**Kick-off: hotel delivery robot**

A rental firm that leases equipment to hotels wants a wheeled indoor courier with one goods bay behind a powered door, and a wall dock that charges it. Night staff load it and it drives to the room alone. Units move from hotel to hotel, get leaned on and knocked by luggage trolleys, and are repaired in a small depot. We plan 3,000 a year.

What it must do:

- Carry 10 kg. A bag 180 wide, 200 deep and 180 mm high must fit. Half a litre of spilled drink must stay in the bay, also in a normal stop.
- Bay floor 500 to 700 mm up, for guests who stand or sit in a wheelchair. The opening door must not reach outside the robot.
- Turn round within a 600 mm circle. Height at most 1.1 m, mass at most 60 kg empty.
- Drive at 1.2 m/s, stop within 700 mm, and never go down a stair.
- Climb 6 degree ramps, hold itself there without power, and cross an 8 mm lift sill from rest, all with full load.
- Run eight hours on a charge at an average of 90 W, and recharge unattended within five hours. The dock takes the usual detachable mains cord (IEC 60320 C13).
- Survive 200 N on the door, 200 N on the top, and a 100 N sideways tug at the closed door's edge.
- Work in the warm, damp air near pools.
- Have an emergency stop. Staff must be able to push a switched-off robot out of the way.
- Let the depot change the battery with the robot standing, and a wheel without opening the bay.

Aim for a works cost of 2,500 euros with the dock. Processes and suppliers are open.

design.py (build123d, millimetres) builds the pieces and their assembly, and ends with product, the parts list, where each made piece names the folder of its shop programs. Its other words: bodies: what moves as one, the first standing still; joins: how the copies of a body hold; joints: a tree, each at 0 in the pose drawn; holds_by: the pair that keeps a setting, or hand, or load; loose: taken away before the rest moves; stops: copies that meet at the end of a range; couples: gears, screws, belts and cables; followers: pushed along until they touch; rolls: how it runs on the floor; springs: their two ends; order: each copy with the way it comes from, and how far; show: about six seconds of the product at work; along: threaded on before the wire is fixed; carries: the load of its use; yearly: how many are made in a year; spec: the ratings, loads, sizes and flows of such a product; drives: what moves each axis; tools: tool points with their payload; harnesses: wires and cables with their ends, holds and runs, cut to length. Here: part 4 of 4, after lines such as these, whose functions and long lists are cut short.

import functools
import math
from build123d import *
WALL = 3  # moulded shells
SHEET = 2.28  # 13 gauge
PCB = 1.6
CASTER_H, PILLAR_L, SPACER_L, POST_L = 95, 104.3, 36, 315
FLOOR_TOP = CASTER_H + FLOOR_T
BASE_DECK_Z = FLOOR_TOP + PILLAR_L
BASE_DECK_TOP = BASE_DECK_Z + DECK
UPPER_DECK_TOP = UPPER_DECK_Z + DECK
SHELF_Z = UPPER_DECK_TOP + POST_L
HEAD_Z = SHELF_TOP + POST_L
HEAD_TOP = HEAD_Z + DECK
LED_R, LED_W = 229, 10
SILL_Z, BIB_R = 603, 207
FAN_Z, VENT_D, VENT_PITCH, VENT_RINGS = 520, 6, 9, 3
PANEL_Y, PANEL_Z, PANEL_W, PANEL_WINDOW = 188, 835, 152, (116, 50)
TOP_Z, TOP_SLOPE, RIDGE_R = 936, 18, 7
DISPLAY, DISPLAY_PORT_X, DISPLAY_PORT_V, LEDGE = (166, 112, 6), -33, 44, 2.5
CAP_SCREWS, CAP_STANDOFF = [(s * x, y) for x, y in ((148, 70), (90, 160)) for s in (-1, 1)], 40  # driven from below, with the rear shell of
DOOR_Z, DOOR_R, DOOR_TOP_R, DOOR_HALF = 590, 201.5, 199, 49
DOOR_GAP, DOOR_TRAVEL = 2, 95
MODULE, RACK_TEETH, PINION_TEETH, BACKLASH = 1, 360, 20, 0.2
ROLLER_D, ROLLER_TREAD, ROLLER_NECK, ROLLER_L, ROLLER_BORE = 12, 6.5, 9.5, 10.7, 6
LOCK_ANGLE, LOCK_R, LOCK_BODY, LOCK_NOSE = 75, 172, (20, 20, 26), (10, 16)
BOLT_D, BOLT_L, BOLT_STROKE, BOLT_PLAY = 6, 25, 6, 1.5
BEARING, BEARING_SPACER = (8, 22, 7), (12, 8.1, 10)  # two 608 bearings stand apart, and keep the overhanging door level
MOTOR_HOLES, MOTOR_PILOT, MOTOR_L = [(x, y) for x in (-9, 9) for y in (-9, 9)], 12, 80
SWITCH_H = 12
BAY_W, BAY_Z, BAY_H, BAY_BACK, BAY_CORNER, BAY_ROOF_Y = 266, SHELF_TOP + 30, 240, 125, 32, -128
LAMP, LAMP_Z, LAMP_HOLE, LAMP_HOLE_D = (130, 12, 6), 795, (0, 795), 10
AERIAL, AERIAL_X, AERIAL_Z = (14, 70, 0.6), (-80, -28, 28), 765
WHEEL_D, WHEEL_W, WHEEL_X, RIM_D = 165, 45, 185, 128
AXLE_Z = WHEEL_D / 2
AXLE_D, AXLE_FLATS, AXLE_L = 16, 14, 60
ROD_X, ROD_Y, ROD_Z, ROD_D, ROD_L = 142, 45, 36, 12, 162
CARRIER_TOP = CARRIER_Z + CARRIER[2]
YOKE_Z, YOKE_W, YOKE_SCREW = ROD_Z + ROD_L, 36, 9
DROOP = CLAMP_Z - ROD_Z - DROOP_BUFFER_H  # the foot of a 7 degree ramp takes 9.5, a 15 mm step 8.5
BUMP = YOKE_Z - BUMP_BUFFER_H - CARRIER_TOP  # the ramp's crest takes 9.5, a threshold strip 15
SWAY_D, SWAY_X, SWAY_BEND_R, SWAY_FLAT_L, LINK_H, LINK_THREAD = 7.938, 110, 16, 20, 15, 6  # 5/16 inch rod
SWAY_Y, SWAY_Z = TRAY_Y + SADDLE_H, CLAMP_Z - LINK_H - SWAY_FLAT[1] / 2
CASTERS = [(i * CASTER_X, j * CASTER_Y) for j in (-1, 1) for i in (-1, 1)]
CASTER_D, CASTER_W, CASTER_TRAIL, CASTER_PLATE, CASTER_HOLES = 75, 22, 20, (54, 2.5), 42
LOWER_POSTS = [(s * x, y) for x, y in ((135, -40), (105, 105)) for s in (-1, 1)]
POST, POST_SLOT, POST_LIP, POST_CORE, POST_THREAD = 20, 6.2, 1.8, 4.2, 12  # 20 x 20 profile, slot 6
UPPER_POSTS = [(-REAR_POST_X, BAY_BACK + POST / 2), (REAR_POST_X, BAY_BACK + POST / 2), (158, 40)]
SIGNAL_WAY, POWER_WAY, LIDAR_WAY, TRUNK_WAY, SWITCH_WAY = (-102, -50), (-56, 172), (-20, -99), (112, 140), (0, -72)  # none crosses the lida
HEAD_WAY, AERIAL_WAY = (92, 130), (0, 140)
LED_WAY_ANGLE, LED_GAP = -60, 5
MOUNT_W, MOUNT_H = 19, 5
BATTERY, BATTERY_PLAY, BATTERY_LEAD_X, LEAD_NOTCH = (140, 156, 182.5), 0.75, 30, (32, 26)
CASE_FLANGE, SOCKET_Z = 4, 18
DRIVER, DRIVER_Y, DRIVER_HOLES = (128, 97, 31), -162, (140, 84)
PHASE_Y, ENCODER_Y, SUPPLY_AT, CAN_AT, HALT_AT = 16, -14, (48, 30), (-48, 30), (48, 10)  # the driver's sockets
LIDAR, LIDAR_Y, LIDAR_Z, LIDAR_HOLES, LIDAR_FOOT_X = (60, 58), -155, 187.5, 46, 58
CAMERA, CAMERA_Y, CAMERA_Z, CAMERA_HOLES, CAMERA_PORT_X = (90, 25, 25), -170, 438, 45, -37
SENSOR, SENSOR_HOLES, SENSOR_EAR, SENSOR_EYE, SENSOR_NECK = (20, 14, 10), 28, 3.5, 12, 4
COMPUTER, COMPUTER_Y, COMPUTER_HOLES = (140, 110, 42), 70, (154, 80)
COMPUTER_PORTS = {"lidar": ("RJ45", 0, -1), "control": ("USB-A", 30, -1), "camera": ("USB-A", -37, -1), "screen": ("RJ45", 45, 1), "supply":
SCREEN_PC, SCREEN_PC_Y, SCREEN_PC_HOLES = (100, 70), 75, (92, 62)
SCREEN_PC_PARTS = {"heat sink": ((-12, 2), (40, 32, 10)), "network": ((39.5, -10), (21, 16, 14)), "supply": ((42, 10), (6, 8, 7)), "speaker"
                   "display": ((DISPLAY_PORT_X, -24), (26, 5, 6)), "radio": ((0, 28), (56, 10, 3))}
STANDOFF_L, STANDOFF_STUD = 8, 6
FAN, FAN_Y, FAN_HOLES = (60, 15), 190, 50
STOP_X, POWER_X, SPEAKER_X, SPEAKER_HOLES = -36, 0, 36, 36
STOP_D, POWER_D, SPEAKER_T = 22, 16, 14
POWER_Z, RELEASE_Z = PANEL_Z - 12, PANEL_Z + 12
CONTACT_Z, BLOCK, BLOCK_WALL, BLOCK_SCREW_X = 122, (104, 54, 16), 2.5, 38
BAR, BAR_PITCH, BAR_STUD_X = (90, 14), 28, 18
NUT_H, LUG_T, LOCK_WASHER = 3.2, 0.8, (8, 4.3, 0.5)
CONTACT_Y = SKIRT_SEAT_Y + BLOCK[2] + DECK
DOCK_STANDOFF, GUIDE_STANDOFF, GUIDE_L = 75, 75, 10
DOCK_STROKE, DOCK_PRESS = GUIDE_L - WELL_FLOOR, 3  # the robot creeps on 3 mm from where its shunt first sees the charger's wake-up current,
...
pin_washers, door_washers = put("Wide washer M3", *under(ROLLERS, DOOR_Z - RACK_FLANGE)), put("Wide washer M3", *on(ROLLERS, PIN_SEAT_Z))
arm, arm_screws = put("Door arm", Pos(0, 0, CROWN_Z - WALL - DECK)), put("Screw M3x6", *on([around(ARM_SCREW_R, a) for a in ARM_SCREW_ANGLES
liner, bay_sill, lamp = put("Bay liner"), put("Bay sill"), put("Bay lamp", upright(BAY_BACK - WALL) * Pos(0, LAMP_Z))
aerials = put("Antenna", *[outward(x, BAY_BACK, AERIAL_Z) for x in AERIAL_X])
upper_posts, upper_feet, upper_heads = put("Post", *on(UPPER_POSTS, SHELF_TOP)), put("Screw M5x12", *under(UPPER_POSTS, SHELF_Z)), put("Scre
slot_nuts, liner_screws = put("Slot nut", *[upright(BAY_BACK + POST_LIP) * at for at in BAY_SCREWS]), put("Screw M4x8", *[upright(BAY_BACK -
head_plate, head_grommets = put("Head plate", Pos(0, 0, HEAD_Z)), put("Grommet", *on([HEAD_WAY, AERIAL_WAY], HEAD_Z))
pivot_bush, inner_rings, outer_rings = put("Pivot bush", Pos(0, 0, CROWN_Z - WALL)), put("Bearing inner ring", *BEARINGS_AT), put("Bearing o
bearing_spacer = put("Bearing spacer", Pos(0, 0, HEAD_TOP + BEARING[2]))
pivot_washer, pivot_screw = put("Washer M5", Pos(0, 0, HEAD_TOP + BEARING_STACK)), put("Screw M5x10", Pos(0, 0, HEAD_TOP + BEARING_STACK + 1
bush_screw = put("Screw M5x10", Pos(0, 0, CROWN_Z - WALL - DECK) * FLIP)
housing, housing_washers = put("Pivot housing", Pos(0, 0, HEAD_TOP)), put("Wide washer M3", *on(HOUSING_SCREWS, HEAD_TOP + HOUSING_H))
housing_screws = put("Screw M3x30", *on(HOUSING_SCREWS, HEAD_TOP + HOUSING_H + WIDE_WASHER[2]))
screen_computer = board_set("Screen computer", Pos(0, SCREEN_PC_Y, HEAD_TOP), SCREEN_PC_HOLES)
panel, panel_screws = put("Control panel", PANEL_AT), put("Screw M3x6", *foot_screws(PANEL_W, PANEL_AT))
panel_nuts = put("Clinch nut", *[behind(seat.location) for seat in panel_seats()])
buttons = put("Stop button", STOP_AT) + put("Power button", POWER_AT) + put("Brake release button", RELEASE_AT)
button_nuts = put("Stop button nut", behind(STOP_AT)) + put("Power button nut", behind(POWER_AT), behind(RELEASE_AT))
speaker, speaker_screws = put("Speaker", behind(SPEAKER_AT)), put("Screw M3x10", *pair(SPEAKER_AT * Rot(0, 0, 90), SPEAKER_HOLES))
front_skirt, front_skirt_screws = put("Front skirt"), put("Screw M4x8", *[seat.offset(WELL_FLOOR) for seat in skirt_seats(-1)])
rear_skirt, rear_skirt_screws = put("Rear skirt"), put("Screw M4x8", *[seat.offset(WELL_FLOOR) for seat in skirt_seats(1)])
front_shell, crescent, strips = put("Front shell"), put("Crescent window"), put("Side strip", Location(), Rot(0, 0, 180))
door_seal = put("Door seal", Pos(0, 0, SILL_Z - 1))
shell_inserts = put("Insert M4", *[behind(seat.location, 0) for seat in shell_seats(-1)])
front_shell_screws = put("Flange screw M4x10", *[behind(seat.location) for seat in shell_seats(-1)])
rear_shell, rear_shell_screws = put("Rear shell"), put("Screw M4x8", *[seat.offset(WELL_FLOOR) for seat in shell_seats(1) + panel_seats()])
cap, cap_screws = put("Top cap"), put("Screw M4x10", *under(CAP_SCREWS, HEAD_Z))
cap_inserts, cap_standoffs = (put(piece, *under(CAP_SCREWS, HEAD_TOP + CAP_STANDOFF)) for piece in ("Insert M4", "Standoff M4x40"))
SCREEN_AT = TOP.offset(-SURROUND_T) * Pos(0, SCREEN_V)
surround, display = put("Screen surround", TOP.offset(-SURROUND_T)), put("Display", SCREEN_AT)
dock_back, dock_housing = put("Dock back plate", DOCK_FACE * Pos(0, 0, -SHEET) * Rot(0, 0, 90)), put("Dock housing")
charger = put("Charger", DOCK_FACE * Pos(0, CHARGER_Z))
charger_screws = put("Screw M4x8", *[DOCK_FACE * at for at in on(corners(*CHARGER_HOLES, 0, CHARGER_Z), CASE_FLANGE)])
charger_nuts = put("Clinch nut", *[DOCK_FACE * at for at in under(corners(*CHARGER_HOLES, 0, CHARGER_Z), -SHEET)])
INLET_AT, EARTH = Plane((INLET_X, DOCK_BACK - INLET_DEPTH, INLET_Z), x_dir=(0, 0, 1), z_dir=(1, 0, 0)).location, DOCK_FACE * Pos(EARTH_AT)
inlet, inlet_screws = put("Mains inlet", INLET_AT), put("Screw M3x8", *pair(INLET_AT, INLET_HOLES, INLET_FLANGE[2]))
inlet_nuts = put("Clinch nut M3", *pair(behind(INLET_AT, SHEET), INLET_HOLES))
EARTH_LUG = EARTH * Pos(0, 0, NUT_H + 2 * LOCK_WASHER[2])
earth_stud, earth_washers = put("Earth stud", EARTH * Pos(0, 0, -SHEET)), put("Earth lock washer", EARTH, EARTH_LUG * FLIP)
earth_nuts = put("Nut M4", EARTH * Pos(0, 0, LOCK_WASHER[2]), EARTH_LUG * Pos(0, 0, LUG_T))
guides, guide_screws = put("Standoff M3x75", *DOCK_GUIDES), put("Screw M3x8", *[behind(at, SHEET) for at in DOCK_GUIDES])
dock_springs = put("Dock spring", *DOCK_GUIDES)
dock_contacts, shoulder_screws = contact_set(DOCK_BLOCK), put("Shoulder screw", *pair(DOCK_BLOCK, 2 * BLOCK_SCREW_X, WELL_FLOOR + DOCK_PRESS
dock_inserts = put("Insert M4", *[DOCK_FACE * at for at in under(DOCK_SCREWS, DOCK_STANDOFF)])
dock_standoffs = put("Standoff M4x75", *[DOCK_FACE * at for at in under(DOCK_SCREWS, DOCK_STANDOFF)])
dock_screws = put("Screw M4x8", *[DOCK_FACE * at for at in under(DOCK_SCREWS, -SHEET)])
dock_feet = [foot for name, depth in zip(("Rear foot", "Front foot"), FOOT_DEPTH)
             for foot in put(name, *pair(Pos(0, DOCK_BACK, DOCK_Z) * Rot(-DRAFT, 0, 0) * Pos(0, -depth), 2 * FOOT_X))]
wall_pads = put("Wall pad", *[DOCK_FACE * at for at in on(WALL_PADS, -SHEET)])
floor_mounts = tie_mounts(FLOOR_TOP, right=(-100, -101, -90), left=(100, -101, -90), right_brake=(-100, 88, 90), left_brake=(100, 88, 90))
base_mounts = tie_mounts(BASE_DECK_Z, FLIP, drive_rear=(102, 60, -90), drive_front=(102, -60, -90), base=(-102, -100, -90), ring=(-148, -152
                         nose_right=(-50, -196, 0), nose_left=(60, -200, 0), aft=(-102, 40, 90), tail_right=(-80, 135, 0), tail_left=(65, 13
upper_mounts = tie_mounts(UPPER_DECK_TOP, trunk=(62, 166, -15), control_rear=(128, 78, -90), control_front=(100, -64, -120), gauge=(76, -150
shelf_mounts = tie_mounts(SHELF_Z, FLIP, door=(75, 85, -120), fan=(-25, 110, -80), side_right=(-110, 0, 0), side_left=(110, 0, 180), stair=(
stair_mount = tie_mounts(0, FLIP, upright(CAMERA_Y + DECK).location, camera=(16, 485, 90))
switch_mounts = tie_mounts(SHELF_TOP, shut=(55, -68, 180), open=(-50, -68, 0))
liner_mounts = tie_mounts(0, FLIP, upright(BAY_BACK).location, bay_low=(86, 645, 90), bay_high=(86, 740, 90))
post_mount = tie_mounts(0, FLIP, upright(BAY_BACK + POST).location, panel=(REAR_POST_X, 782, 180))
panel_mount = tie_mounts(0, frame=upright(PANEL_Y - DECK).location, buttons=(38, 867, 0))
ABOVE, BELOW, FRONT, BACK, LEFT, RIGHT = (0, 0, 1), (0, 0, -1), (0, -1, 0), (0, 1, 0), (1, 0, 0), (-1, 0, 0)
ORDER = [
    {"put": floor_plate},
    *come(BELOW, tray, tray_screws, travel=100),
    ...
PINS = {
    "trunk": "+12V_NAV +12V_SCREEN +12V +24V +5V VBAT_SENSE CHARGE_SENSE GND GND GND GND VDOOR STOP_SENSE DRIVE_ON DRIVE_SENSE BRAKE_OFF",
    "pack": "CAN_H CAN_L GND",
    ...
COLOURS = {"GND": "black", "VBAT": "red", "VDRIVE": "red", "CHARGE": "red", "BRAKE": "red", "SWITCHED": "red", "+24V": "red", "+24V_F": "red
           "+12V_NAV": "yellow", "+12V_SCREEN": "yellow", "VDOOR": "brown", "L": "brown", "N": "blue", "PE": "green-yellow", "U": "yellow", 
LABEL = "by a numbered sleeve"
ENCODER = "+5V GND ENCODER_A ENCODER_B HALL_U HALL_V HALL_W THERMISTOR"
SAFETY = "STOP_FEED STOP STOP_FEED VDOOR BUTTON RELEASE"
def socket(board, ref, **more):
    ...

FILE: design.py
def end(copy, by, at, out, row=None, place=Location(), **more):
    """A wire's end on a bought unit; at, out and row are taken in the frame of place."""
    ways = {key: tuple((place * Pos(way)).position - place.position) for key, way in (("out", out), ("row", row)) if way}
    return {"on": copy[0], "by": by, "at": tuple((place * Pos(at)).position), **ways, **more}


def tied(name, bundle):
    copy, place = MOUNTS[name]
    return {"tie": copy, "at": tuple((place * Pos(0, 0, MOUNT_H + bundle / 2)).position), "along": tuple(place.x_axis.direction)}


def on_post(copy, post, side, z, bundle):
    return {"tie": copy, "at": tuple(Vector(*post, z) + Vector(side) * (POST + bundle) / 2), "along": ABOVE}


def fork(at, along):
    return {"at": at, "along": along}


def inline(by, at, out, row, mates):
    """One half of a plug pair between two harnesses."""
    return {"by": by, "at": at, "out": out, "row": row, "mates": mates}


def wires(nets, start, stop, size, amps, first=None, second=None):
    """One wire for each net, pin for pin unless the pins of an end are listed."""
    nets = nets.split()
    first, second = (pins or range(1, len(nets) + 1) for pins in (first, second))
    return [[net, f"{start}.{a}", f"{stop}.{b}", f"{size} {COLOURS.get(net, ('white', 'grey', 'violet', 'green', 'blue')[a % 5])}", amps] for net, a, b in zip(nets, first, second)]


def lead(name, after, start, stop, way, cores, cover=None, **holds):
    """A harness without branches; cores are its wires from a to b, or a ready-made cable."""
    run = {"via": ["a", *way, "b"]} | ({"cover": cover} if cover else {})
    content = {"cables": [cores | {"from": "a", "to": "b"}]} if isinstance(cores, dict) else {"wires": cores}
    return {"name": name, "after": after, "ends": {"a": start, "b": stop}, "holds": holds, "runs": [run], **content}


def computer_port(name):
    kind, x, side = COMPUTER_PORTS[name]
    return end(computer, kind, (x, COMPUTER_Y + side * COMPUTER[1] / 2, UPPER_DECK_TOP + SOCKET_Z), (0, side, 0), LEFT, after=computer_screws[0])


def driver_port(by, at):
    return end(driver, by, (at[0], DRIVER_Y + at[1], FLOOR_TOP + DRIVER[2]), ABOVE, LEFT)


def screen_port(name, by, out, row, shift=0, **more):
    (x, y), size = SCREEN_PC_PARTS[name]
    middle = (x + shift, SCREEN_PC_Y + y, HEAD_TOP + STANDOFF_L + PCB + size[2] / 2)
    return end(screen_computer[1], by, tuple(m + way * s / 2 for m, way, s in zip(middle, out, size)), out, row, **more)


def charge_lead(name, after, source, way, contacts, block):
    """Two ring terminals go under the second nuts of a contact block on the bench; the plug goes in once the block is fitted."""
    rings = {pole: end([stud], "ring M4", (x, y, BLOCK[2] - BLOCK_WALL - NUT_H), (-x / BAR_STUD_X, 0, 0), BELOW, block)
             for pole, stud, (x, y) in zip(("low", "high"), contacts["studs"][::3], corners(2 * BAR_STUD_X, BAR_PITCH)[::3])}
    minus, plus = sorted(rings.values(), key=lambda ring: ring["at"][2])
    return {"name": name, "after": contacts["nuts"][0], "ends": {"source": source | {"after": after}, "minus": minus, "plus": plus},
            "holds": {"y": fork(tuple((block * Pos(0, 0, -22)).position), tuple(block.z_axis.direction))},
            "runs": [["source", *way, "y"], ["y", 40, "minus"], ["y", 40, "plus"]],
            "wires": wires("GND", "source", "minus", "AWG16 silicone", 7) + wires("CHARGE", "source", "plus", "AWG16 silicone", 7, [2])}


def motor_lead(side, s):
    """It leaves the hollow axle in two bows that take up the suspension's travel: forward to the driver, and back to the brake's socket."""
    plugs = {name: end(driver, by, (s * DRIVER[0] / 2, DRIVER_Y + y, FLOOR_TOP + SOCKET_Z), (s, 0, 0), BACK)
             for name, by, y in (("phases", "pluggable 5.08 3", PHASE_Y), ("encoder", "JST XH 8", ENCODER_Y))}
    return {"name": f"{side.title()} motor", "after": power_board[2][0],
            "ends": {"motor": end(wheels[side]["stator"], "lead", (s * (WHEEL_X - AXLE_L), 0, AXLE_Z), (-s, 0, 0)), **plugs,
                     "brake": socket("Power", "J7" if s < 0 else "J8", keyed="both brakes are on one output")},
            "holds": {"tie": tied(side, 7), "rear": tied(side + "_brake", 2.8)},
            "runs": [{"via": ["motor", 132, (s * 94, -30, 104), "tie"], "cover": "braid"}, ["tie", 65, "phases"], ["tie", 105, (s * 100, -160, 113), "encoder"],
                     {"via": ["motor", 118, (s * 100, 28, 106), "rear", 65, "brake"], "cover": "twisted"}],
            "wires": wires("U V W", "motor", "phases", "AWG18 silicone", 7.5) + wires(ENCODER, "motor", "encoder", "AWG26", 0.1, range(4, 12))
            + wires("BRAKE GND", "motor", "brake", "AWG24", 0.3, (12, 13))}


def side_lead(k, side, ref, net):
    return lead(f"{side.title()} range sensor", range_sensors[k][1][0], socket("Door", ref, keyed=LABEL), end(range_sensors[k][0], "JST SH 3", (0, 0, -SENSOR_NECK), BELOW, LEFT, RANGE_AT[k]),
                [90, "tie", 95, (SIDES[side] * 168, 0, 545)], wires(f"+5V GND {net}", "a", "b", "AWG28", 0.02), "twisted", tie=tied("side_" + side, 2.2))


def switch_lead(k, name, ref, x, lengths):
    return lead(f"Door {name} switch", switch_screws[0], socket("Door", ref, keyed=LABEL), end(switches[k:], "lead", (0, SENSOR[1] / 2, SWITCH_H / 2), BACK, LEFT, SWITCHES_AT[k]),
                [lengths[0], (x, -50, SHELF_Z - 35), (x, SWITCH_WAY[1], SHELF_Z), "tie", lengths[1]],
                wires(f"+5V GND {name.upper()}", "a", "b", "AWG26", 0.01), "twisted", tie=tied(name, 2.2))


def aerial_lead(k, shift, *way, **holds):
    return lead(f"Antenna {k + 1}", upper_heads[0], end(aerials[k:], "lead", (AERIAL_X[k], BAY_BACK + 1.3, AERIAL_Z + AERIAL[1] / 2), ABOVE),
                screen_port("radio", "U.FL", ABOVE, LEFT, shift, exit=BACK), [*way, (shift / 3, AERIAL_WAY[1], HEAD_Z)], {"kind": "coax 1.13", "d": 1.13, "amps": 0.1}, **holds)


DRIVE_HARNESS = {
    "name": "Drive supply", "after": pillar_heads[0],
    "ends": {"power": socket("Power", "J3", keyed="female on the board"), "stop": socket("Power", "J6"), "supply": driver_port("XT60", SUPPLY_AT), "halt": driver_port("JST XH 2", HALT_AT)},
    "holds": {"t1": tied("drive_rear", 7.4), "t2": tied("drive_front", 7.4)},
    "runs": [["power", 135, "t1", 122, "t2", 130, "supply"], ["stop", 135, "t1"], ["t2", 148, "halt"]],
    "wires": wires("GND VDRIVE", "power", "supply", "AWG14 silicone", 10) + wires("STOP GND", "stop", "halt", "AWG24", 0.01),
}
MAINS = "0.75 mm2"
MAINS_HARNESS = {
    "name": "Dock mains", "after": charger_screws[0],
    "ends": {"inlet": end(inlet, "spade 4.8", (0, 5.5, -INLET[2]), BELOW, LEFT, INLET_AT, pitch=7),
             "charger": end(charger, "ferrule", (CHARGER[0] / 2, DOCK_BACK - 30, CHARGER_Z - 20), LEFT, ABOVE, pitch=7),
             "earth": end(earth_stud, "ring M4", (0, 0, 0), RIGHT, ABOVE, EARTH_LUG)},
    "holds": {"y": fork((INLET_X - 65, DOCK_BACK - 30, INLET_Z + 20), ABOVE)},
    "runs": [["inlet", 42, "y", 78, "charger"], ["earth", 80, "y"]],
    "wires": wires("L N", "inlet", "charger", MAINS, 2.4, (1, 3)) + wires("PE", "inlet", "earth", MAINS, 0, [2]) + wires("PE", "earth", "charger", MAINS, 0, [1], [3]),
}
RING_PLUG = (-116, -158, BASE_DECK_Z - 8)
BASE_HARNESS = {
    "name": "Base sensors", "after": spacer_heads[0],
    "ends": {"control": socket("Control", "J3"),
             "can": driver_port("JST XH 3", CAN_AT),
             "ring": inline("JST PH 3", RING_PLUG, LEFT, BACK, "Light ring.b") | {"keyed": LABEL},
             "range": end(range_sensors[0][0], "JST SH 3", (0, 0, -SENSOR_NECK), BELOW, LEFT, RANGE_AT[0], keyed=LABEL),
             "sonar": end(sonar, "JST SH 3", (-5, SENSOR[1] / 2, SENSOR[2] / 2), BACK, LEFT, SONAR_AT, keyed=LABEL),
             **{name: end([sensor], "JST GH 3", (0, 0, SENSOR[2]), ABOVE, LEFT, at, keyed=LABEL)
                for name, sensor, at in zip(("right", "left", "tail_right", "tail_left"), drop_sensors, DROPS_AT)}},
    "holds": {"t0": tied("sensors", 6.2), "y": fork((*SIGNAL_WAY, BASE_DECK_Z - 14), ABOVE), "t1": tied("base", 6), "t2": tied("nose_right", 3.6), "t3": tied("nose_left", 2.2),
              "t4": tied("aft", 3.2), "t5": tied("tail_right", 3.2), "t6": tied("tail_left", 2.2)},
    "runs": [{"via": ["control", 85, "t0", 120, (*SIGNAL_WAY, UPPER_DECK_TOP), "y", 55, "t1"], "cover": "braid"},
             {"via": ["t1", 112, (-75, -135, 170), "can"], "cover": "twisted"},
             ["t1", 70, "ring"], ["t1", 150, "right"],
             ["t1", 140, (-85, -180, 195), "t2", 112, "t3", 110, "left"], ["t2", 105, (-30, -228, 160), "sonar"], ["t2", 140, (-12, -205, 150), (-8, -216, 115), "range"],
             ["y", 95, "t4", 115, "t5", 147, "t6", 135, "tail_left"], ["t5", 135, "tail_right"]],
    "wires": wires("+5V GND DROP_R", "control", "right", "AWG26", 0.02) + wires("+5V GND DROP_L", "control", "left", "AWG26", 0.02, (4, 5, 6))
    + wires("+5V GND RANGE", "control", "range", "AWG28", 0.02, (7, 8, 9)) + wires("+12V GND RING_DATA", "control", "ring", "AWG26", 0.6, (10, 11, 12))
    + wires("CAN_H CAN_L GND", "control", "can", "AWG26", 0.05, (13, 14, 15)) + wires("+5V GND SONAR", "control", "sonar", "AWG28", 0.02, (16, 17, 18))
    + wires("+5V GND TAIL_R", "control", "tail_right", "AWG26", 0.02, (19, 20, 21)) + wires("+5V GND TAIL_L", "control", "tail_left", "AWG26", 0.02, (22, 23, 24)),
}
NETWORK, USB = {"kind": "slim Cat6 patch cable", "d": 3.8, "amps": 0.1}, {"kind": "USB cable", "d": 3.8, "amps": 0.5}
# Trunk, riser and head part at two plug pairs. Pins 1 to 8 of both are the panel's, 9 and 10 the screen's supply; the lower pair's 11 to 13 are the door board's.
RISER_PLUG, HEAD_PLUG = (LOWER_POSTS[3][0], LOWER_POSTS[3][1] + 16, 384), (86, 138, 800)
TRUNK = {
    "name": "Trunk", "after": spacer_heads[0],
    "ends": {"power": socket("Power", "J4"), "panel": socket("Power", "J5"), "control": socket("Control", "J1"), "computer": computer_port("supply"),
             "gauge": socket("Power", "J10"), "bus": socket("Control", "J7"),
             "riser": inline("Micro-Fit 2x7", RISER_PLUG, BELOW, LEFT, "Riser.trunk")},
    "holds": {"y1": fork((*POWER_WAY, BASE_DECK_Z - 30), ABOVE), "y2": fork((*POWER_WAY, UPPER_DECK_TOP + 12), ABOVE),
              "t0": on_post(lower_posts[3], LOWER_POSTS[3], BACK, 338, 8.5), "c0": tied("trunk", 9), "c1": tied("control_rear", 5.5), "c2": tied("control_front", 5.5),
              "c3": tied("gauge", 3.4)},
    "runs": [["power", 85, "y1"], ["panel", 80, "y1"], ["gauge", 85, "y1"], ["c2", 95, "c3", 90, "bus"],
             {"via": ["y1", 86, "y2", 125, "c0", 120, "t0", 40, "riser"], "cover": "braid"},
             ["y2", 65, (-50, 165, 285), "computer"],
             {"via": ["c0", 145, (128, 135, 275), "c1", 148, "c2", 145, (60, -155, 290), "control"], "cover": "braid"}],
    "wires": wires("+12V_NAV GND", "power", "computer", "AWG20", 1.7, (1, 8)) + wires("+12V GND +5V", "power", "control", "AWG22", 1.2, (3, 10, 5))
    + wires("VBAT_SENSE CHARGE_SENSE STOP_SENSE DRIVE_ON DRIVE_SENSE BRAKE_OFF", "power", "control", "AWG26", 0.01, (6, 7, 13, 14, 15, 16), range(4, 10))
    + wires("BUTTON SWITCHED", "panel", "riser", "AWG20", 2.5) + wires(SAFETY, "panel", "riser", "AWG22", 0.6, range(3, 9), range(3, 9))
    + wires("+12V_SCREEN GND", "power", "riser", "AWG22", 0.7, (2, 9), (9, 10)) + wires(PINS["door"], "power", "riser", "AWG22", 0.8, (12, 4, 11), (11, 12, 13)),
    "cables": [{"kind": "2x2x0.14 twisted pair cable", "d": 3.4, "from": "gauge", "to": "bus",
                "cores": [[net, str(pin), str(pin), colour, 0.05] for pin, (net, colour) in enumerate(zip(PINS["gauge"].split(), ("yellow", "green", "brown", "white")), 1)]}],
}
RISER = {
    "name": "Riser", "after": upper_heads[0],
    "ends": {"trunk": inline("Micro-Fit 2x7", RISER_PLUG, ABOVE, LEFT, "Trunk.riser"), "head": inline("Micro-Fit 2x5", HEAD_PLUG, BELOW, LEFT, "Head.riser"),
             "door": socket("Door", "J1"), "light": socket("Door", "J9", keyed=LABEL), "lamp": end(lamp, "JST PH 2", (LAMP_HOLE[0], BAY_BACK - WALL, LAMP_HOLE[1]), BACK, LEFT),
             "network": computer_port("screen"), "link": screen_port("network", "RJ45", LEFT, BACK)},
    "holds": {"t0": on_post(lower_posts[3], LOWER_POSTS[3], RIGHT, 355, 3.8), **{f"t{k}": on_post(lower_posts[3], LOWER_POSTS[3], BACK, z, 10) for k, z in ((1, 430), (2, 520))},
              "t3": tied("bay_low", 8.8), "t4": tied("bay_high", 8.8), "t5": tied("panel", 2.8), "d1": tied("door", 4)},
    "runs": [["network", 145, (70, 160, 310), "t0", 92, (86, 120, 390), "t1"], ["trunk", 40, "t1"],
             {"via": ["t1", 91, "t2", 142, (*TRUNK_WAY, SHELF_Z), "t3", 96, "t4"], "cover": "braid"},
             ["t2", 72, (92, 112, 550), "d1"], ["d1", 105, (40, 35, 530), "door"], ["d1", 115, (25, 38, 528), "light"],
             ["t4", 55, "head"], ["t4", 66, "t5", 80, (20, 153, 790), "lamp"], ["t4", 260, (103, 136, 805), (97, 130, HEAD_Z), (100, 95, 920), "link"]],
    "wires": wires("BUTTON SWITCHED", "trunk", "head", "AWG20", 2.5) + wires(SAFETY + " +12V_SCREEN GND", "trunk", "head", "AWG22", 0.7, range(3, 11), range(3, 11))
    + wires(PINS["door"], "trunk", "door", "AWG22", 0.8, (11, 12, 13)) + wires("+24V_F LAMP", "light", "lamp", "AWG24", 0.13),
    "cables": [NETWORK | {"from": "network", "to": "link"}],
}
HEAD_HARNESS = {
    "name": "Head", "after": panel_screws[0],
    "ends": {"riser": inline("Micro-Fit 2x5", HEAD_PLUG, ABOVE, LEFT, "Riser.head"),
             "screen": screen_port("supply", "JST XH 2", ABOVE, BACK), "sound": screen_port("speaker", "JST PH 2", ABOVE, BACK),
             "speaker": end(speaker, "lead", (SPEAKER_X + 17, PANEL_Y - SHEET - SPEAKER_T / 2, PANEL_Z), LEFT, ABOVE),
             "stop": end(buttons, "screw", (STOP_X, PANEL_Y - 20, PANEL_Z + STOP_D / 2), ABOVE, BACK, pitch=4),
             **{name: end([button], "screw", (POWER_X, PANEL_Y - 24, z), FRONT, LEFT, pitch=4) for name, button, z in zip(("button", "release"), buttons[1:], (POWER_Z, RELEASE_Z))}},
    "holds": {"tie": tied("buttons", 6), "y": fork((HEAD_WAY[0] - 4, HEAD_WAY[1] + 2, HEAD_Z - 20), ABOVE)},
    "runs": [["riser", 60, "y", 75, (70, 160, 866), "tie"], ["tie", 90, "stop"], ["tie", 60, (14, 155, 858), "release"], ["tie", 75, (14, 155, 840), "button"],
             ["speaker", 70, (68, 160, 842), "y"], ["y", 120, (88, 130, HEAD_TOP), (65, 105, 925), "screen"], ["y", 110, (88, 132, HEAD_TOP), (65, 115, 920), "sound"]],
    "wires": wires("BUTTON SWITCHED", "riser", "button", "AWG20", 2.5) + wires("STOP_FEED STOP STOP_FEED VDOOR", "riser", "stop", "AWG22", 0.6, range(3, 7))
    + wires("BUTTON RELEASE", "riser", "release", "AWG22", 0.6, (7, 8)) + wires("+12V_SCREEN GND", "riser", "screen", "AWG22", 0.7, (9, 10))
    + wires("SOUND_P SOUND_N", "sound", "speaker", "AWG26", 0.6),
}
LIDAR_BACK = (LIDAR_Y + LIDAR[0] / 2, BASE_DECK_TOP + 7)
LIDAR_HARNESS = {
    "name": "Lidar", "after": spacer_heads[0],
    "ends": {"lidar": end(lidar, "lead", (LIDAR_WAY[0], *LIDAR_BACK), BACK), "network": computer_port("lidar"), "supply": socket("Control", "J5")},
    "holds": {"y": fork((*LIDAR_WAY, UPPER_DECK_TOP), ABOVE)},
    "runs": [["lidar", 47, "y", 105, "network"], ["y", 85, (-5, -110, 290), "supply"]],
    "wires": wires("+12V GND", "supply", "lidar", "AWG24", 0.25),
    "cables": [NETWORK | {"from": "lidar", "to": "network"}],
}
HARNESSES = [
    lead("Battery", strap_screws[0], socket("Power", "J1", keyed="male on the board"), end(battery, "lead", (BATTERY_LEAD_X, BATTERY[1] / 2, 180), BACK, LEFT), [85], wires("GND VBAT", "a", "b", "AWG12 silicone", 13)),
    lead("Battery data", strap_screws[0], socket("Power", "J9"), end(battery, "lead", (BATTERY_LEAD_X - 11, BATTERY[1] / 2, 180), BACK, LEFT), [85], wires(PINS["pack"], "a", "b", "AWG26", 0.05), "twisted"),
    lead("Light ring", keeper_screws[0], end(led_strip, "lead", (0, 0, 1), RIGHT, BACK, radial(LED_R, LED_WAY_ANGLE + LED_GAP, BASE_DECK_TOP)), inline("JST PH 3", RING_PLUG, RIGHT, BACK, "Base sensors.ring"),
         [115, *[(*around(LED_R, LED_WAY_ANGLE), BASE_DECK_Z + z) for z in (7, -10)], (-178, -135, 190), "tie", 32], wires("+12V GND RING_DATA", "a", "b", "AWG26", 0.6), tie=tied("ring", 2.2)),
    charge_lead("Charge", pillar_heads[0], socket("Power", "J2"), [55], robot_contacts, ROBOT_BLOCK),
    *[motor_lead(side, s) for side, s in SIDES.items()],

    DRIVE_HARNESS, BASE_HARNESS, LIDAR_HARNESS, TRUNK, RISER, HEAD_HARNESS, MAINS_HARNESS,
    lead("Controller USB", spacer_heads[0], socket("Control", "J2"), computer_port("control"), [88], USB),
    lead("Camera USB", lower_heads[0], end(camera, "USB-C", (CAMERA_PORT_X, 0, 0), BELOW, BACK, CAMERA_FACE), computer_port("camera"),
         [170, "t1", 91, "t2", 140], USB, t1=on_post(lower_posts[0], LOWER_POSTS[0], FRONT, 400, 3.8), t2=on_post(lower_posts[0], LOWER_POSTS[0], FRONT, 310, 3.8)),
    lead("Door link", lower_heads[0], socket("Control", "J4"), socket("Door", "J2"), [70, "t0", 140, "t1", 142, "t2", 140], wires(PINS["link"], "a", "b", "AWG26", 0.1), "braid",
         t0=tied("link", 5), t1=on_post(lower_posts[0], LOWER_POSTS[0], LEFT, 345, 5), t2=on_post(lower_posts[0], LOWER_POSTS[0], LEFT, 485, 5)),
    lead("Door motor", mesh_screws[0], socket("Door", "J3"), end(door_motor, "lead", (13, 0, 6 - MOTOR_L), LEFT, BACK, MOTOR_AT), [150, (-45, -45, 515)], wires(PINS["motor"], "a", "b", "AWG24", 0.6)),
    lead("Door lock", fan_screws[0], socket("Door", "J10", keyed=LABEL), end(lock, "lead", (-LOCK_BODY[0] / 2, -7, -18), (-0.7, -0.7, 0), ABOVE, LOCK_AT),
         [105, "tie", 65, (138, -64, 550)], wires("LOCK_1 LOCK_2", "a", "b", "AWG24", 0.2), "twisted", tie=tied("lock", 2.8)),
    lead("Stair sensor", fan_screws[0], socket("Door", "J11", keyed=LABEL), end(stair_sensor, "lead", (-SENSOR[0] / 2, -3, 8), RIGHT, BACK, STAIR_AT),
         [120, "t1", 105, "t2", 120, (38, -160, 425)], wires("+5V GND STAIR", "a", "b", "AWG26", 0.06), "twisted", t1=tied("stair", 2.2), t2=tied("camera", 2.2)),
    switch_lead(0, "shut", "J4", 5, (140, 93)), switch_lead(1, "open", "J5", -5, (130, 90)),
    side_lead(1, "right", "J6", "SIDE_R"), side_lead(2, "left", "J7", "SIDE_L"),
    lead("Fan", fan_screws[0], socket("Door", "J8", keyed=LABEL), end(fan, "lead", (-FAN[0] / 2, FAN_Y + 4, FAN_Z + 15), RIGHT, ABOVE),
         [110, "tie", 110, (-42, 180, FAN_Z + 18)], wires("+24V_F FAN", "a", "b", "AWG24", 0.1), "twisted", tie=tied("fan", 2.8)),
    lead("Display", "@cap", screen_port("display", "FFC 40", FRONT, LEFT), end(display, "FFC 40", (DISPLAY_PORT_X, DISPLAY_PORT_V, -DISPLAY[2] - 1.5), FRONT, LEFT, SCREEN_AT),
         [170, *[(DISPLAY_PORT_X, y, z) for y, z in ((-30, 894), (-48, 901), (-30, 912))]], {"kind": "FFC 40-way 0.5 pitch", "amps": 0.4}),
    aerial_lead(0, -20, 62, (-72, 148, 825), "tie", 135, tie=on_post(upper_posts[0], UPPER_POSTS[0], BACK, 845, 1.4)), aerial_lead(1, 0, 140), aerial_lead(2, 20, 140),
    charge_lead("Dock", shoulder_screws[0], end(charger, "XT30", (0, DOCK_BACK - 15, CHARGER_Z - CHARGER[1] / 2), BELOW, LEFT), [57], dock_contacts, DOCK_BLOCK),
]


# Pieces

WHITE, BLUE, BLACK = "#f6f1ec plastic", "#aebddb plastic", "#121214 plastic"
STEEL, MILD, STRONG, BAR_STEEL = "steel DC01", "mild steel S235", "structural steel S355", "free-cutting steel 11SMnPb30"
ALUMINIUM, SHEET_ALUMINIUM = "aluminium 6061-T6", "aluminium 5052-H32"
MADE = [
    ("ABS", WHITE, ["Front skirt", "Rear skirt", "Top cap", "Bay liner", "Bay sill"]),
    ("ABS", BLUE, ["Front shell", "Rear shell"]),
    ("PC", BLACK, ["Door", "Side strip"]),
    ("PC", "#a3b1c4 plastic", ["Crescent window"]),  # infrared-clear
    ("PC", "#9cffdc plastic", ["Light ring arc"]),
    ("acrylic", BLACK, ["Screen surround"]),
    ("PC-ABS V0", WHITE, ["Dock housing"]),
    ("PC-ABS V0", BLACK, ["Contact block"]),
    ("acetal (POM)", "white plastic", ["Door roller", "Door rack", "Bar saddle"]),
    ("rubber EPDM", "black rubber", ["Sensor baffle"]),
    ("PBT-GF30", BLACK, ["Door track"]),  # it takes up no water, and grows with heat nearly as the steel shelf does
    (MILD, "black paint", ["Floor plate", "Belly tray", "Base deck"]),
    (MILD, "zinc steel", ["Upper deck", "Door arm", "Shelf", "Head plate"]),
    (STRONG, "zinc steel", ["Spring yoke", "Lower yoke", "Axle clamp"]),
    (STEEL, "zinc steel", ["Battery strap", "Shell bracket", "Nose bracket", "Tail bracket", "Skirt keeper", "Camera bracket", "Fan bracket", "Lidar cradle", "Motor plate"]),
    (SHEET_ALUMINIUM, "aluminium", ["Dock back plate"]),
    (STEEL, "black paint", ["Control panel"]),
    (BAR_STEEL, "zinc steel", ["Pillar", "Scan spacer"]),
    ("stainless steel 303", "stainless steel", ["Pivot bush", "Roller pin"]),
    ("hardened shaft steel", "steel", ["Guide rod"]),
    ("alloy steel 42CrMo4", "blackened steel", ["Anti-roll bar"]),
    (ALUMINIUM, "aluminium", ["Wheel carrier", "Pivot housing"]),
    ("aluminium 6063-T6", "aluminium", ["Post"]),
    ("brass C360", "brass", ["Door pinion"]),
    ("brass C260", "nickel", ["Contact bar"]),
    ("spring steel", "steel", ["Wheel spring", "Dock spring"]),
    ("FR4", "green", ["Power board", "Control board", "Door board"]),
]
PITCH = {3: 0.5, 4: 0.7, 6: 1, STOP_D: 1, POWER_D: 1}


def threads(d, start, end, points=((0, 0),), male=False):
    return [{"male": male, "d": d, "pitch": PITCH[d], "from": [x, y, start], "to": [x, y, end]} for x, y in points]


def unit(name, finish, grams, material=None, threads=None):
    return {"bought": name, "finish": finish, "grams": grams} | ({"material": material} if material else {}) | ({"threads": threads} if threads else {})


HUB_MOTOR = "6.5 inch brushless hub servo motor 24 V 250 W with tyre, Hall sensors, 1024-line encoder and spring-applied 4 N m brake"
CASTER = "swivel plate castor 75 mm, polyurethane tread, 50 kg"
GEARMOTOR = "planetary gear motor 32 mm, 24 V 10 W 27:1 120 rpm 0.15 N m with Hall encoder"
LOCK = "solenoid bolt 24 V 5 W, 6 mm stroke, spring-thrown, with release knob, 500 N shear"
STOP = "emergency stop switch 22 mm, 40 mm mushroom, latching, 2 NC, 24 V 3 A"
POWER = "push button switch 16 mm, latching, 36 V 5 A"
BOUGHT = {
    "Hub motor stator": unit(HUB_MOTOR, "steel", 1800),
    "Hub motor rotor": unit(HUB_MOTOR, "aluminium", 1200),
    "Tyre": unit(HUB_MOTOR, "black rubber", 420, "rubber"),
    "Caster plate": unit(CASTER, "zinc steel", 90),
    "Caster fork": unit(CASTER, "zinc steel", 100),
    "Caster wheel": unit(CASTER, "grey plastic", 80),
    "Door gearmotor": unit(GEARMOTOR, "steel", 170, threads=threads(3, 0, -7, MOTOR_HOLES)),
    "Door gearmotor shaft": unit(GEARMOTOR, "steel", 25),
    "Door lock": unit(LOCK, "zinc steel", 55),
    "Door lock bolt": unit(LOCK, "steel", 18),
    "Battery": unit("LiFePO4 battery pack 25.6 V 30 Ah with 20 A fuse, BMS protection, thermistor and coulomb counter on CAN", "#2a62c4 plastic", 6200),
    "Battery pad": unit("self-adhesive foam pad 120 x 30 x 6", "black foam", 3, "foam"),
    "Servo driver": unit("dual hub servo driver 24 V 2 x 15 A with CAN and a 24 V stop input", "black paint", 430),
    "Navigation computer": unit("fanless navigation computer 12 V 20 W", "dark grey paint", 900, "aluminium"),
    "Screen computer": unit("Android computer module 12 V 6 W with Wi-Fi, 4G and lift radio", "#1d5a35 plastic", 90),
    "Display": unit("7 inch LCD touch screen 5 V 2 W", "#3446b8 plastic", 170),
    "Lidar": unit("2D lidar 25 m, class 1, Ethernet, 12 V 3 W", "black plastic", 190, threads=threads(3, 0, 7, corners(LIDAR_HOLES, LIDAR_HOLES))),
    "Depth camera": unit("USB depth camera 5 V 2 W", "aluminium", 75, threads=threads(3, 0, 5, [(s * CAMERA_HOLES / 2, 0) for s in (-1, 1)])),
    "Range sensor": unit("infrared range sensor 5 V 0.1 W, analogue output up to 3 volts", "black plastic", 6),
    "Ultrasonic sensor": unit("ultrasonic range sensor 40 kHz, 3 m, 5 V 0.1 W", "black plastic", 8),  # it finds glass doors, which the optical sensors look through
    "Stair sensor": unit("time-of-flight sensor, 8 x 8 zones over 45 degrees, 2 m, 5 V 0.3 W", "black plastic", 6),
    "Drop sensor": unit("infrared drop sensor 5 V 0.1 W, NPN open-collector output, on while it sees floor within 130 mm", "black plastic", 6),
    "Door end switch": unit("Hall proximity sensor 5 V 0.03 W", "black plastic", 6),  # nothing presses it: it sees the rack's magnet at 6 mm
    "LED strip": unit("flat-bending addressable RGB LED strip 12 V 7 W, self-adhesive", "white plastic", 40),
    "Bay lamp": unit("LED light bar 24 V 1.5 W, self-adhesive", "white plastic", 15),
    "Antenna": unit("self-adhesive film antenna with U.FL lead", "black plastic", 2),
    "Fan": unit("fan 60 x 15, 24 V 1.2 W", "black plastic", 40),
    "Speaker": unit("boxed speaker 8 ohm 3 W", "black plastic", 25, threads=threads(3, 0, 7, [(0, s * SPEAKER_HOLES / 2) for s in (-1, 1)])),
    "Stop button": unit(STOP, "red plastic", 35, threads=threads(STOP_D, 0, -30, male=True)),
    "Stop button nut": unit("panel nut M22x1", "steel", 4, threads=threads(STOP_D, 0, 3)),
    "Power button": unit(POWER, "stainless steel", 18, threads=threads(POWER_D, 0, -24, male=True)),
    "Brake release button": unit("push button switch 16 mm, momentary, 36 V 5 A", "stainless steel", 18, threads=threads(POWER_D, 0, -24, male=True)),
    "Power button nut": unit("panel nut M16x1", "steel", 3, threads=threads(POWER_D, 0, 3)),
    "Charger": unit("enclosed LiFePO4 charger 29.2 V 7 A, isolated, with BMS wake-up: limited to 0.2 A until it senses a battery", "aluminium", 950),
    "Mains inlet": unit("IEC 60320 C14 inlet 250 V with 4 A fuse", "black plastic", 18),
    "Slide bush": unit("wrapped PTFE-lined plain bush 12 x 14 x 20, ISO 3547", "bronze", 6, "bronze"),
    "Rubber buffer": unit("rubber buffer 20 x 30 with M6 insert", "black rubber", 16, "rubber", threads(6, 0, 9)),
    "Droop buffer": unit("rubber buffer 20 x 20 with M6 insert", "black rubber", 12, "rubber", threads(6, 0, 9)),
    "Bump buffer": unit("rubber buffer 20 x 40 with M6 insert", "black rubber", 20, "rubber", threads(6, 0, 9)),
    "Bar link": unit("rubber mount 20 x 15, M6 male-female", "black rubber", 14, "rubber", threads(6, 0, LINK_THREAD) + threads(6, LINK_H, LINK_H + LINK_THREAD, male=True)),
    "End buffer": unit("self-adhesive rubber bumper 6 x 3", "black rubber", 0.1, "rubber"),
    "Grommet": unit("rubber grommet 22 x 28 for 3 mm sheet", "black rubber", 3, "rubber"),
    "Small grommet": unit("rubber grommet 9.5 x 12 for 3 mm sheet", "black rubber", 0.7, "rubber"),
    "Door seal": unit("self-adhesive brush strip 8 x 3.2", "black felt", 1.5, "felt"),
    "Tie mount": unit("self-adhesive cable tie mount 19 x 19", "white plastic", 0.8, "PA6"),
    "Slot nut": unit("T-slot nut M4 for slot 6", "zinc steel", 2, "steel", threads(4, 1, -3.5)),
    "Shoulder screw": unit("shoulder screw 4 x 10, M3", "steel", 2.2, "steel", threads(3, -GUIDE_L, -GUIDE_L - 6, male=True)),
    "Flange screw M4x10": unit("flanged button head screw M4 x 10, to ISO 7380-2", "blackened steel", 1.4, "steel", threads(4, 0, -10, male=True)),
    "Standoff M3x8": unit("hex spacer M3 x 8 male-female", "brass", 1.5, "brass", threads(3, STANDOFF_L, 2) + threads(3, 0, -STANDOFF_STUD, male=True)),
    "Standoff M3x75": unit("hex spacer M3 x 75 female-female", "brass", 20, "brass", threads(3, GUIDE_STANDOFF, GUIDE_STANDOFF - 7.5) + threads(3, 0, 7.5)),
    "Standoff M4x40": unit("hex spacer M4 x 40 male-female", "brass", 14, "brass", threads(4, CAP_STANDOFF, CAP_STANDOFF - 10) + threads(4, 0, -STANDOFF_STUD, male=True)),
    "Standoff M4x75": unit("hex spacer M4 x 75 male-female", "brass", 26, "brass", threads(4, DOCK_STANDOFF, DOCK_STANDOFF - 10) + threads(4, 0, -STANDOFF_STUD, male=True)),
    "Wide washer M3": unit("washer ISO 7093 M3, 3.2 x 9 x 0.8", "zinc steel", 0.35, "steel"),
    "Thick washer M6": unit("washer DIN 7349 M6, 6.4 x 17 x 3", "zinc steel", 4.6, "steel"),
    "Earth lock washer": unit("serrated lock washer DIN 6798 A 4.3", "zinc steel", 0.15, "steel"),
    "Bearing spacer": unit("spacer sleeve 8.1 x 12 x 10", "steel", 4.8, "steel"),
    "Bearing inner ring": {"bought": "BEARING 608"},
    "Bearing outer ring": {"bought": "BEARING 608"},
    "Magnet": {"bought": "MAGNET 6x3"},
    "Insert M4": {"bought": "INSERT M4x8"},
    "Clinch nut": {"bought": "CLINCH M4"},
    "Clinch nut M3": {"bought": "CLINCH M3"},
    "Rear foot": {"bought": "FOOT 12x3"},
    "Front foot": {"bought": "FOOT 12x4"},
    "Wall pad": {"bought": "FOOT 20x8"},
    "Contact stud": {"bought": "STUD M4x15"},
    "Earth stud": {"bought": "STUD M4x12"},
    "Nut M4": {"bought": "ISO4032 M4"},
    "Washer M5": {"bought": "ISO7089 M5"},
    # Screws are bought with a nylon locking patch
    "Set screw": {"bought": "ISO4026 M3x4"},
    "Cap screw M6x20": {"bought": "ISO4762 M6x20"},
    **{name: {"bought": name.replace("Screw", "ISO7380"), "finish": "blackened steel"} for name in PLACES if name.startswith("Screw")},
}


def joined(how, pieces, hosts):
    """Each piece to its host, or all to the one host."""
    return [[piece, hosts[k * len(hosts) // len(pieces)], how] for k, piece in enumerate(pieces)]


def hinge(name, parent, at, axis, **more):
    return {"name": name, "type": "hinge", "on": parent, "moves": name, "at": at, "axis": axis, **more}


TRIP = 520
DOCK_CONTACTS = sum(dock_contacts.values(), [])
DOCK_FIXED = (dock_back + dock_housing + charger + charger_screws + charger_nuts + inlet + inlet_screws + inlet_nuts + earth_stud + earth_washers + earth_nuts
              + guides + guide_screws + dock_springs + shoulder_screws + dock_inserts + dock_standoffs + dock_screws + dock_feet + wall_pads)

product = {
    "name": "Hotel delivery robot",
    "yearly": 3000,
    "pieces": {name: {"folder": name.lower().replace(" ", "_").replace("-", "_"), "material": material, "finish": finish} for material, finish, names in MADE for name in names} | BOUGHT,
    "bodies": {
        "chassis": floor_plate,
        **{f"{side} suspension": w["carrier"] + w["low"] + w["high"] + w["clamp"] + w["screws"] + w["link"] + w["link_screw"] + w["stator"] for side, w in wheels.items()},
        **{f"{side} wheel": w["rotor"] for side, w in wheels.items()},
        **{f"caster swivel {k}": [fork] for k, (_, fork, _) in enumerate(casters, 1)},
        **{f"caster wheel {k}": [wheel] for k, (_, _, wheel) in enumerate(casters, 1)},
        "door": door + rack + magnet + pins + pin_washers + door_washers + pin_screws + arm + arm_screws + pivot_bush + bush_screw + inner_rings + bearing_spacer + pivot_washer + pivot_screw,
        "door lock": bolt,
        "door pinion": door_shaft + pinion + set_screw,
        **{f"door roller {k}": [roller] for k, roller in enumerate(rollers, 1)},
        "dock": DOCK_FIXED,
        "dock contacts": DOCK_CONTACTS,
    },
    "joins": [
        *[j for w in wheels.values() for j in joined("press", w["low"] + w["high"], w["carrier"])],
        *[j for c in (robot_contacts, dock_contacts) for j in joined("press", c["studs"], c["bars"])],
        *joined("press", clinch_nuts, low_brackets[2:] + high_brackets[2:4]), *joined("press", nose_nuts, skirt_brackets[:1]), *joined("press", tail_nuts, skirt_brackets[1:]),
        *joined("press", cap_inserts, cap), *joined("press", panel_nuts, panel), *joined("press", charger_nuts + inlet_nuts + earth_stud, dock_back),
        *joined("press", shell_inserts, front_shell), *joined("press", dock_inserts, dock_housing), *joined("press", magnet, rack),
        *joined("glue", crescent + strips + door_seal, front_shell), *joined("glue", surround, cap), *joined("glue", display, surround),
        *joined("glue", led_strip, base_deck), *joined("glue", bay_sill + lamp + aerials + liner_mounts, liner), *joined("glue", battery_pad, strap),
        *joined("glue", end_buffers, track), *joined("glue", baffle, stair_sensor), *joined("glue", floor_mounts, floor_plate), *joined("glue", base_mounts, base_deck),
        *joined("glue", upper_mounts, upper_deck), *joined("glue", shelf_mounts + switch_mounts, shelf), *joined("glue", stair_mount, high_brackets[6:7]), *joined("glue", panel_mount, panel),
        *joined("glue", post_mount, upper_posts[1:2]), *joined("glue", dock_feet, dock_housing), *joined("glue", wall_pads, dock_back),
    ],
    "joints": [
        *[{"name": f"{side} suspension", "type": "slide", "on": "chassis", "moves": f"{side} suspension", "at": [s * ROD_X, 0, AXLE_Z], "axis": ABOVE, "range": [-DROOP, BUMP]}
          for side, s in SIDES.items()],
        *[hinge(f"{side} wheel", f"{side} suspension", [s * WHEEL_X, 0, AXLE_Z], LEFT) for side, s in SIDES.items()],
        *[hinge(f"caster swivel {k}", "chassis", [x, y, CASTER_H - 10], ABOVE) for k, (x, y) in enumerate(CASTERS, 1)],
        *[hinge(f"caster wheel {k}", f"caster swivel {k}", [x, y + CASTER_TRAIL, CASTER_D / 2], LEFT) for k, (x, y) in enumerate(CASTERS, 1)],
        hinge("door", "chassis", [0, 0, HEAD_TOP + BEARING[2] / 2], BELOW, range=[0, DOOR_TRAVEL], after={"door lock": BOLT_STROKE}),
        {"name": "door lock", "type": "slide", "on": "chassis", "moves": "door lock", "at": list(LOCK_AT.position), "axis": BELOW, "range": [0, BOLT_STROKE], "holds_by": lock + bolt},
        hinge("door pinion", "chassis", [*PINION_AT, SHELF_Z], BELOW),
        *[hinge(f"door roller {k}", "door", [x, y, PIN_Z + ROLLER_L / 2], ABOVE) for k, (x, y) in enumerate(ROLLERS, 1)],
        {"name": "dock", "type": "slide", "on": "chassis", "moves": "dock", "at": [0, CONTACT_Y, CONTACT_Z], "axis": BACK, "range": [0, TRIP], "loose": True},
        {"name": "dock contacts", "type": "slide", "on": "dock", "moves": "dock contacts", "at": [0, DOCK_BLOCK_Y, CONTACT_Z], "axis": BACK, "range": [-DOCK_PRESS, DOCK_STROKE - DOCK_PRESS]},
    ],
    "stops": [
        *[{"joint": f"{side} suspension", "at": -DROOP, "between": w["clamp"] + [buffer]} for (side, w), buffer in zip(wheels.items(), droop_buffers)],
        *[{"joint": f"{side} suspension", "at": BUMP, "between": w["carrier"] + [buffer]} for (side, w), buffer in zip(wheels.items(), bump_buffers)],
        {"joint": "door", "at": 0, "between": [rollers[-1], end_buffers[1]]},
        {"joint": "door", "at": DOOR_TRAVEL, "between": [rollers[0], end_buffers[0]]},
        {"joint": "dock contacts", "at": -DOCK_PRESS, "between": dock_contacts["block"] + shoulder_screws[:1]},
        {"joint": "dock contacts", "at": DOCK_STROKE - DOCK_PRESS, "between": dock_contacts["block"] + guides[:1]},
    ],
    "couples": [{"follows": "door pinion", "drive": "door", "ratio": RACK_TEETH / PINION_TEETH, "between": pinion + rack}],
    "followers": [{"joint": "dock contacts", "between": dock_contacts["bars"][:1] + robot_contacts["bars"][1:], "toward": -1}],
    "springs": [
        *[{"copy": spring, "from": [f"{side} suspension", [s * ROD_X, y, CARRIER_TOP]], "to": ["chassis", [s * ROD_X, y, YOKE_Z]]}
          for side, s in SIDES.items() for spring, y in zip(wheels[side]["springs"], (-ROD_Y, ROD_Y))],
        {"copy": sway_bar[0], "from": ["right suspension", [-SWAY_X, 0, SWAY_Z]], "to": ["left suspension", [SWAY_X, 0, SWAY_Z]]},
        *[{"copy": spring, "from": ["dock", [x, DOCK_BACK, CONTACT_Z]], "to": ["dock contacts", [x, DOCK_BLOCK_Y, CONTACT_Z]]}
          for spring, x in zip(dock_springs, (-BLOCK_SCREW_X, BLOCK_SCREW_X))],
    ],
    "rolls": {"along": FRONT, "wheels": [[f"{side} wheel", w["rotor"][1]] for side, w in wheels.items()] + [[f"caster wheel {k}", c[2]] for k, c in enumerate(casters, 1)]},
    "drives": [
        *[{"joint": f"{side} wheel", "by": w["stator"] + w["rotor"][:1], "rated": 6.5, "peak": 13, "speed": 835} for side, w in wheels.items()],  # 1.2 m/s
        {"joint": "door", "by": door_motor + door_shaft, "rated": 2, "peak": 4, "speed": 40},  # without power a hand pushes it back; only the shut door is bolted
        {"joint": "door lock", "by": lock + bolt, "rated": 2, "peak": 4, "speed": 60},
    ],
    "tools": [{"on": liner[0], "at": [0, -20, BAY_Z + WALL], "payload_kg": 10}],
    "carries": [{"on": liner, "newtons": 100}],

    # Mains, 4 A fuse in the dock's inlet -> charger; the earth goes to a stud of its own in the back plate, and on to the charger.
    # Battery, 25.6 V 30 Ah, 20 A fuse and BMS -> battery lead -> power board. Charger, 29.2 V 7 A -> bars -> charge lead, 10 A fuse, MOSFET as an ideal diode, shunt -> battery.
    # The BMS counts the charge: battery data lead -> power board -> trunk -> the controller's CAN. At 25 % the robot goes home; stranded, it switches itself off at 15 %,
    # which leaves 4 Ah, or six hours, for the brake release. A pack whose BMS has opened is woken by the dock.
    # VDRIVE, 25.6 V, 15 A fuse and relay -> drive supply -> servo driver -> motor leads: both hub motors (10 A together at rated torque and top speed) with encoders and Hall sensors.
    # BRAKE, 1.5 A fuse, from VDRIVE by the controller's switch, or from the battery while the release button is held -> motor leads: both brakes, 0.3 A each.
    # +24V, 25.6 V, 4 A fuse, power button and main switch (which the controller can open) -> both converters, and by trunk and riser to the door board: 1 A fuse, bay lamp, fan and door lock.
    # STOP_FEED, 2 A fuse -> trunk, riser, head -> the stop button's two contacts -> VDOOR (bridge on the door board, door motor lead) and STOP (relay, precharge, driver's stop input).
    # 12 V, 4 A -> trunk: 3 A fuse, navigation computer (camera by USB); 1.5 A, screen computer (display, speaker, antennas); 1.5 A, lidar and light ring.
    # +5V, 1 A fuse -> trunk -> control board -> base sensors (range, ultrasonic, four drop sensors, ring data, CAN) and door link (door encoder, two end switches, stair sensor, two side range sensors).
    # The stop button cuts the door and makes the driver brake; 1.3 s later the relay cuts VDRIVE, and the brakes fall in. The computers stay on.
    # Each brake holds 4 N m; a 7 degree ramp asks for 3.1, and the dock's springs for 0.9.
    "harnesses": HARNESSES,
    "order": ORDER,
    "show": [
        {"light": True, "seconds": 0.5},
        {"move": {"roll": TRIP, "dock": TRIP}, "seconds": 2},
        {"move": {"door lock": BOLT_STROKE}, "seconds": 0.2},
        {"move": {"door": DOOR_TRAVEL}, "seconds": 2.4},
        {"move": {"door": 0}, "seconds": 2.4},
        {"move": {"door lock": 0}, "seconds": 0.2},
        {"move": {"roll": 0, "dock": 0}, "seconds": 2},
    ],
    "spec": {"size": [490, None, 980], "grams": 53000, "volts": 25.6, "watts": 90, "run_hours": 8,
             "loads": [{"on": door[0], "newtons": 200, "way": BACK, "at": [0, -DOOR_R, SILL_Z + 100]},  # a hand on the door, and one leaning on the top
                       {"on": cap[0], "newtons": 200, "way": BELOW, "at": [0, 100, TOP_Z + 100 * tan(TOP_SLOPE)]},
                       {"joint": "door", "newton_metres": 20}]},
}
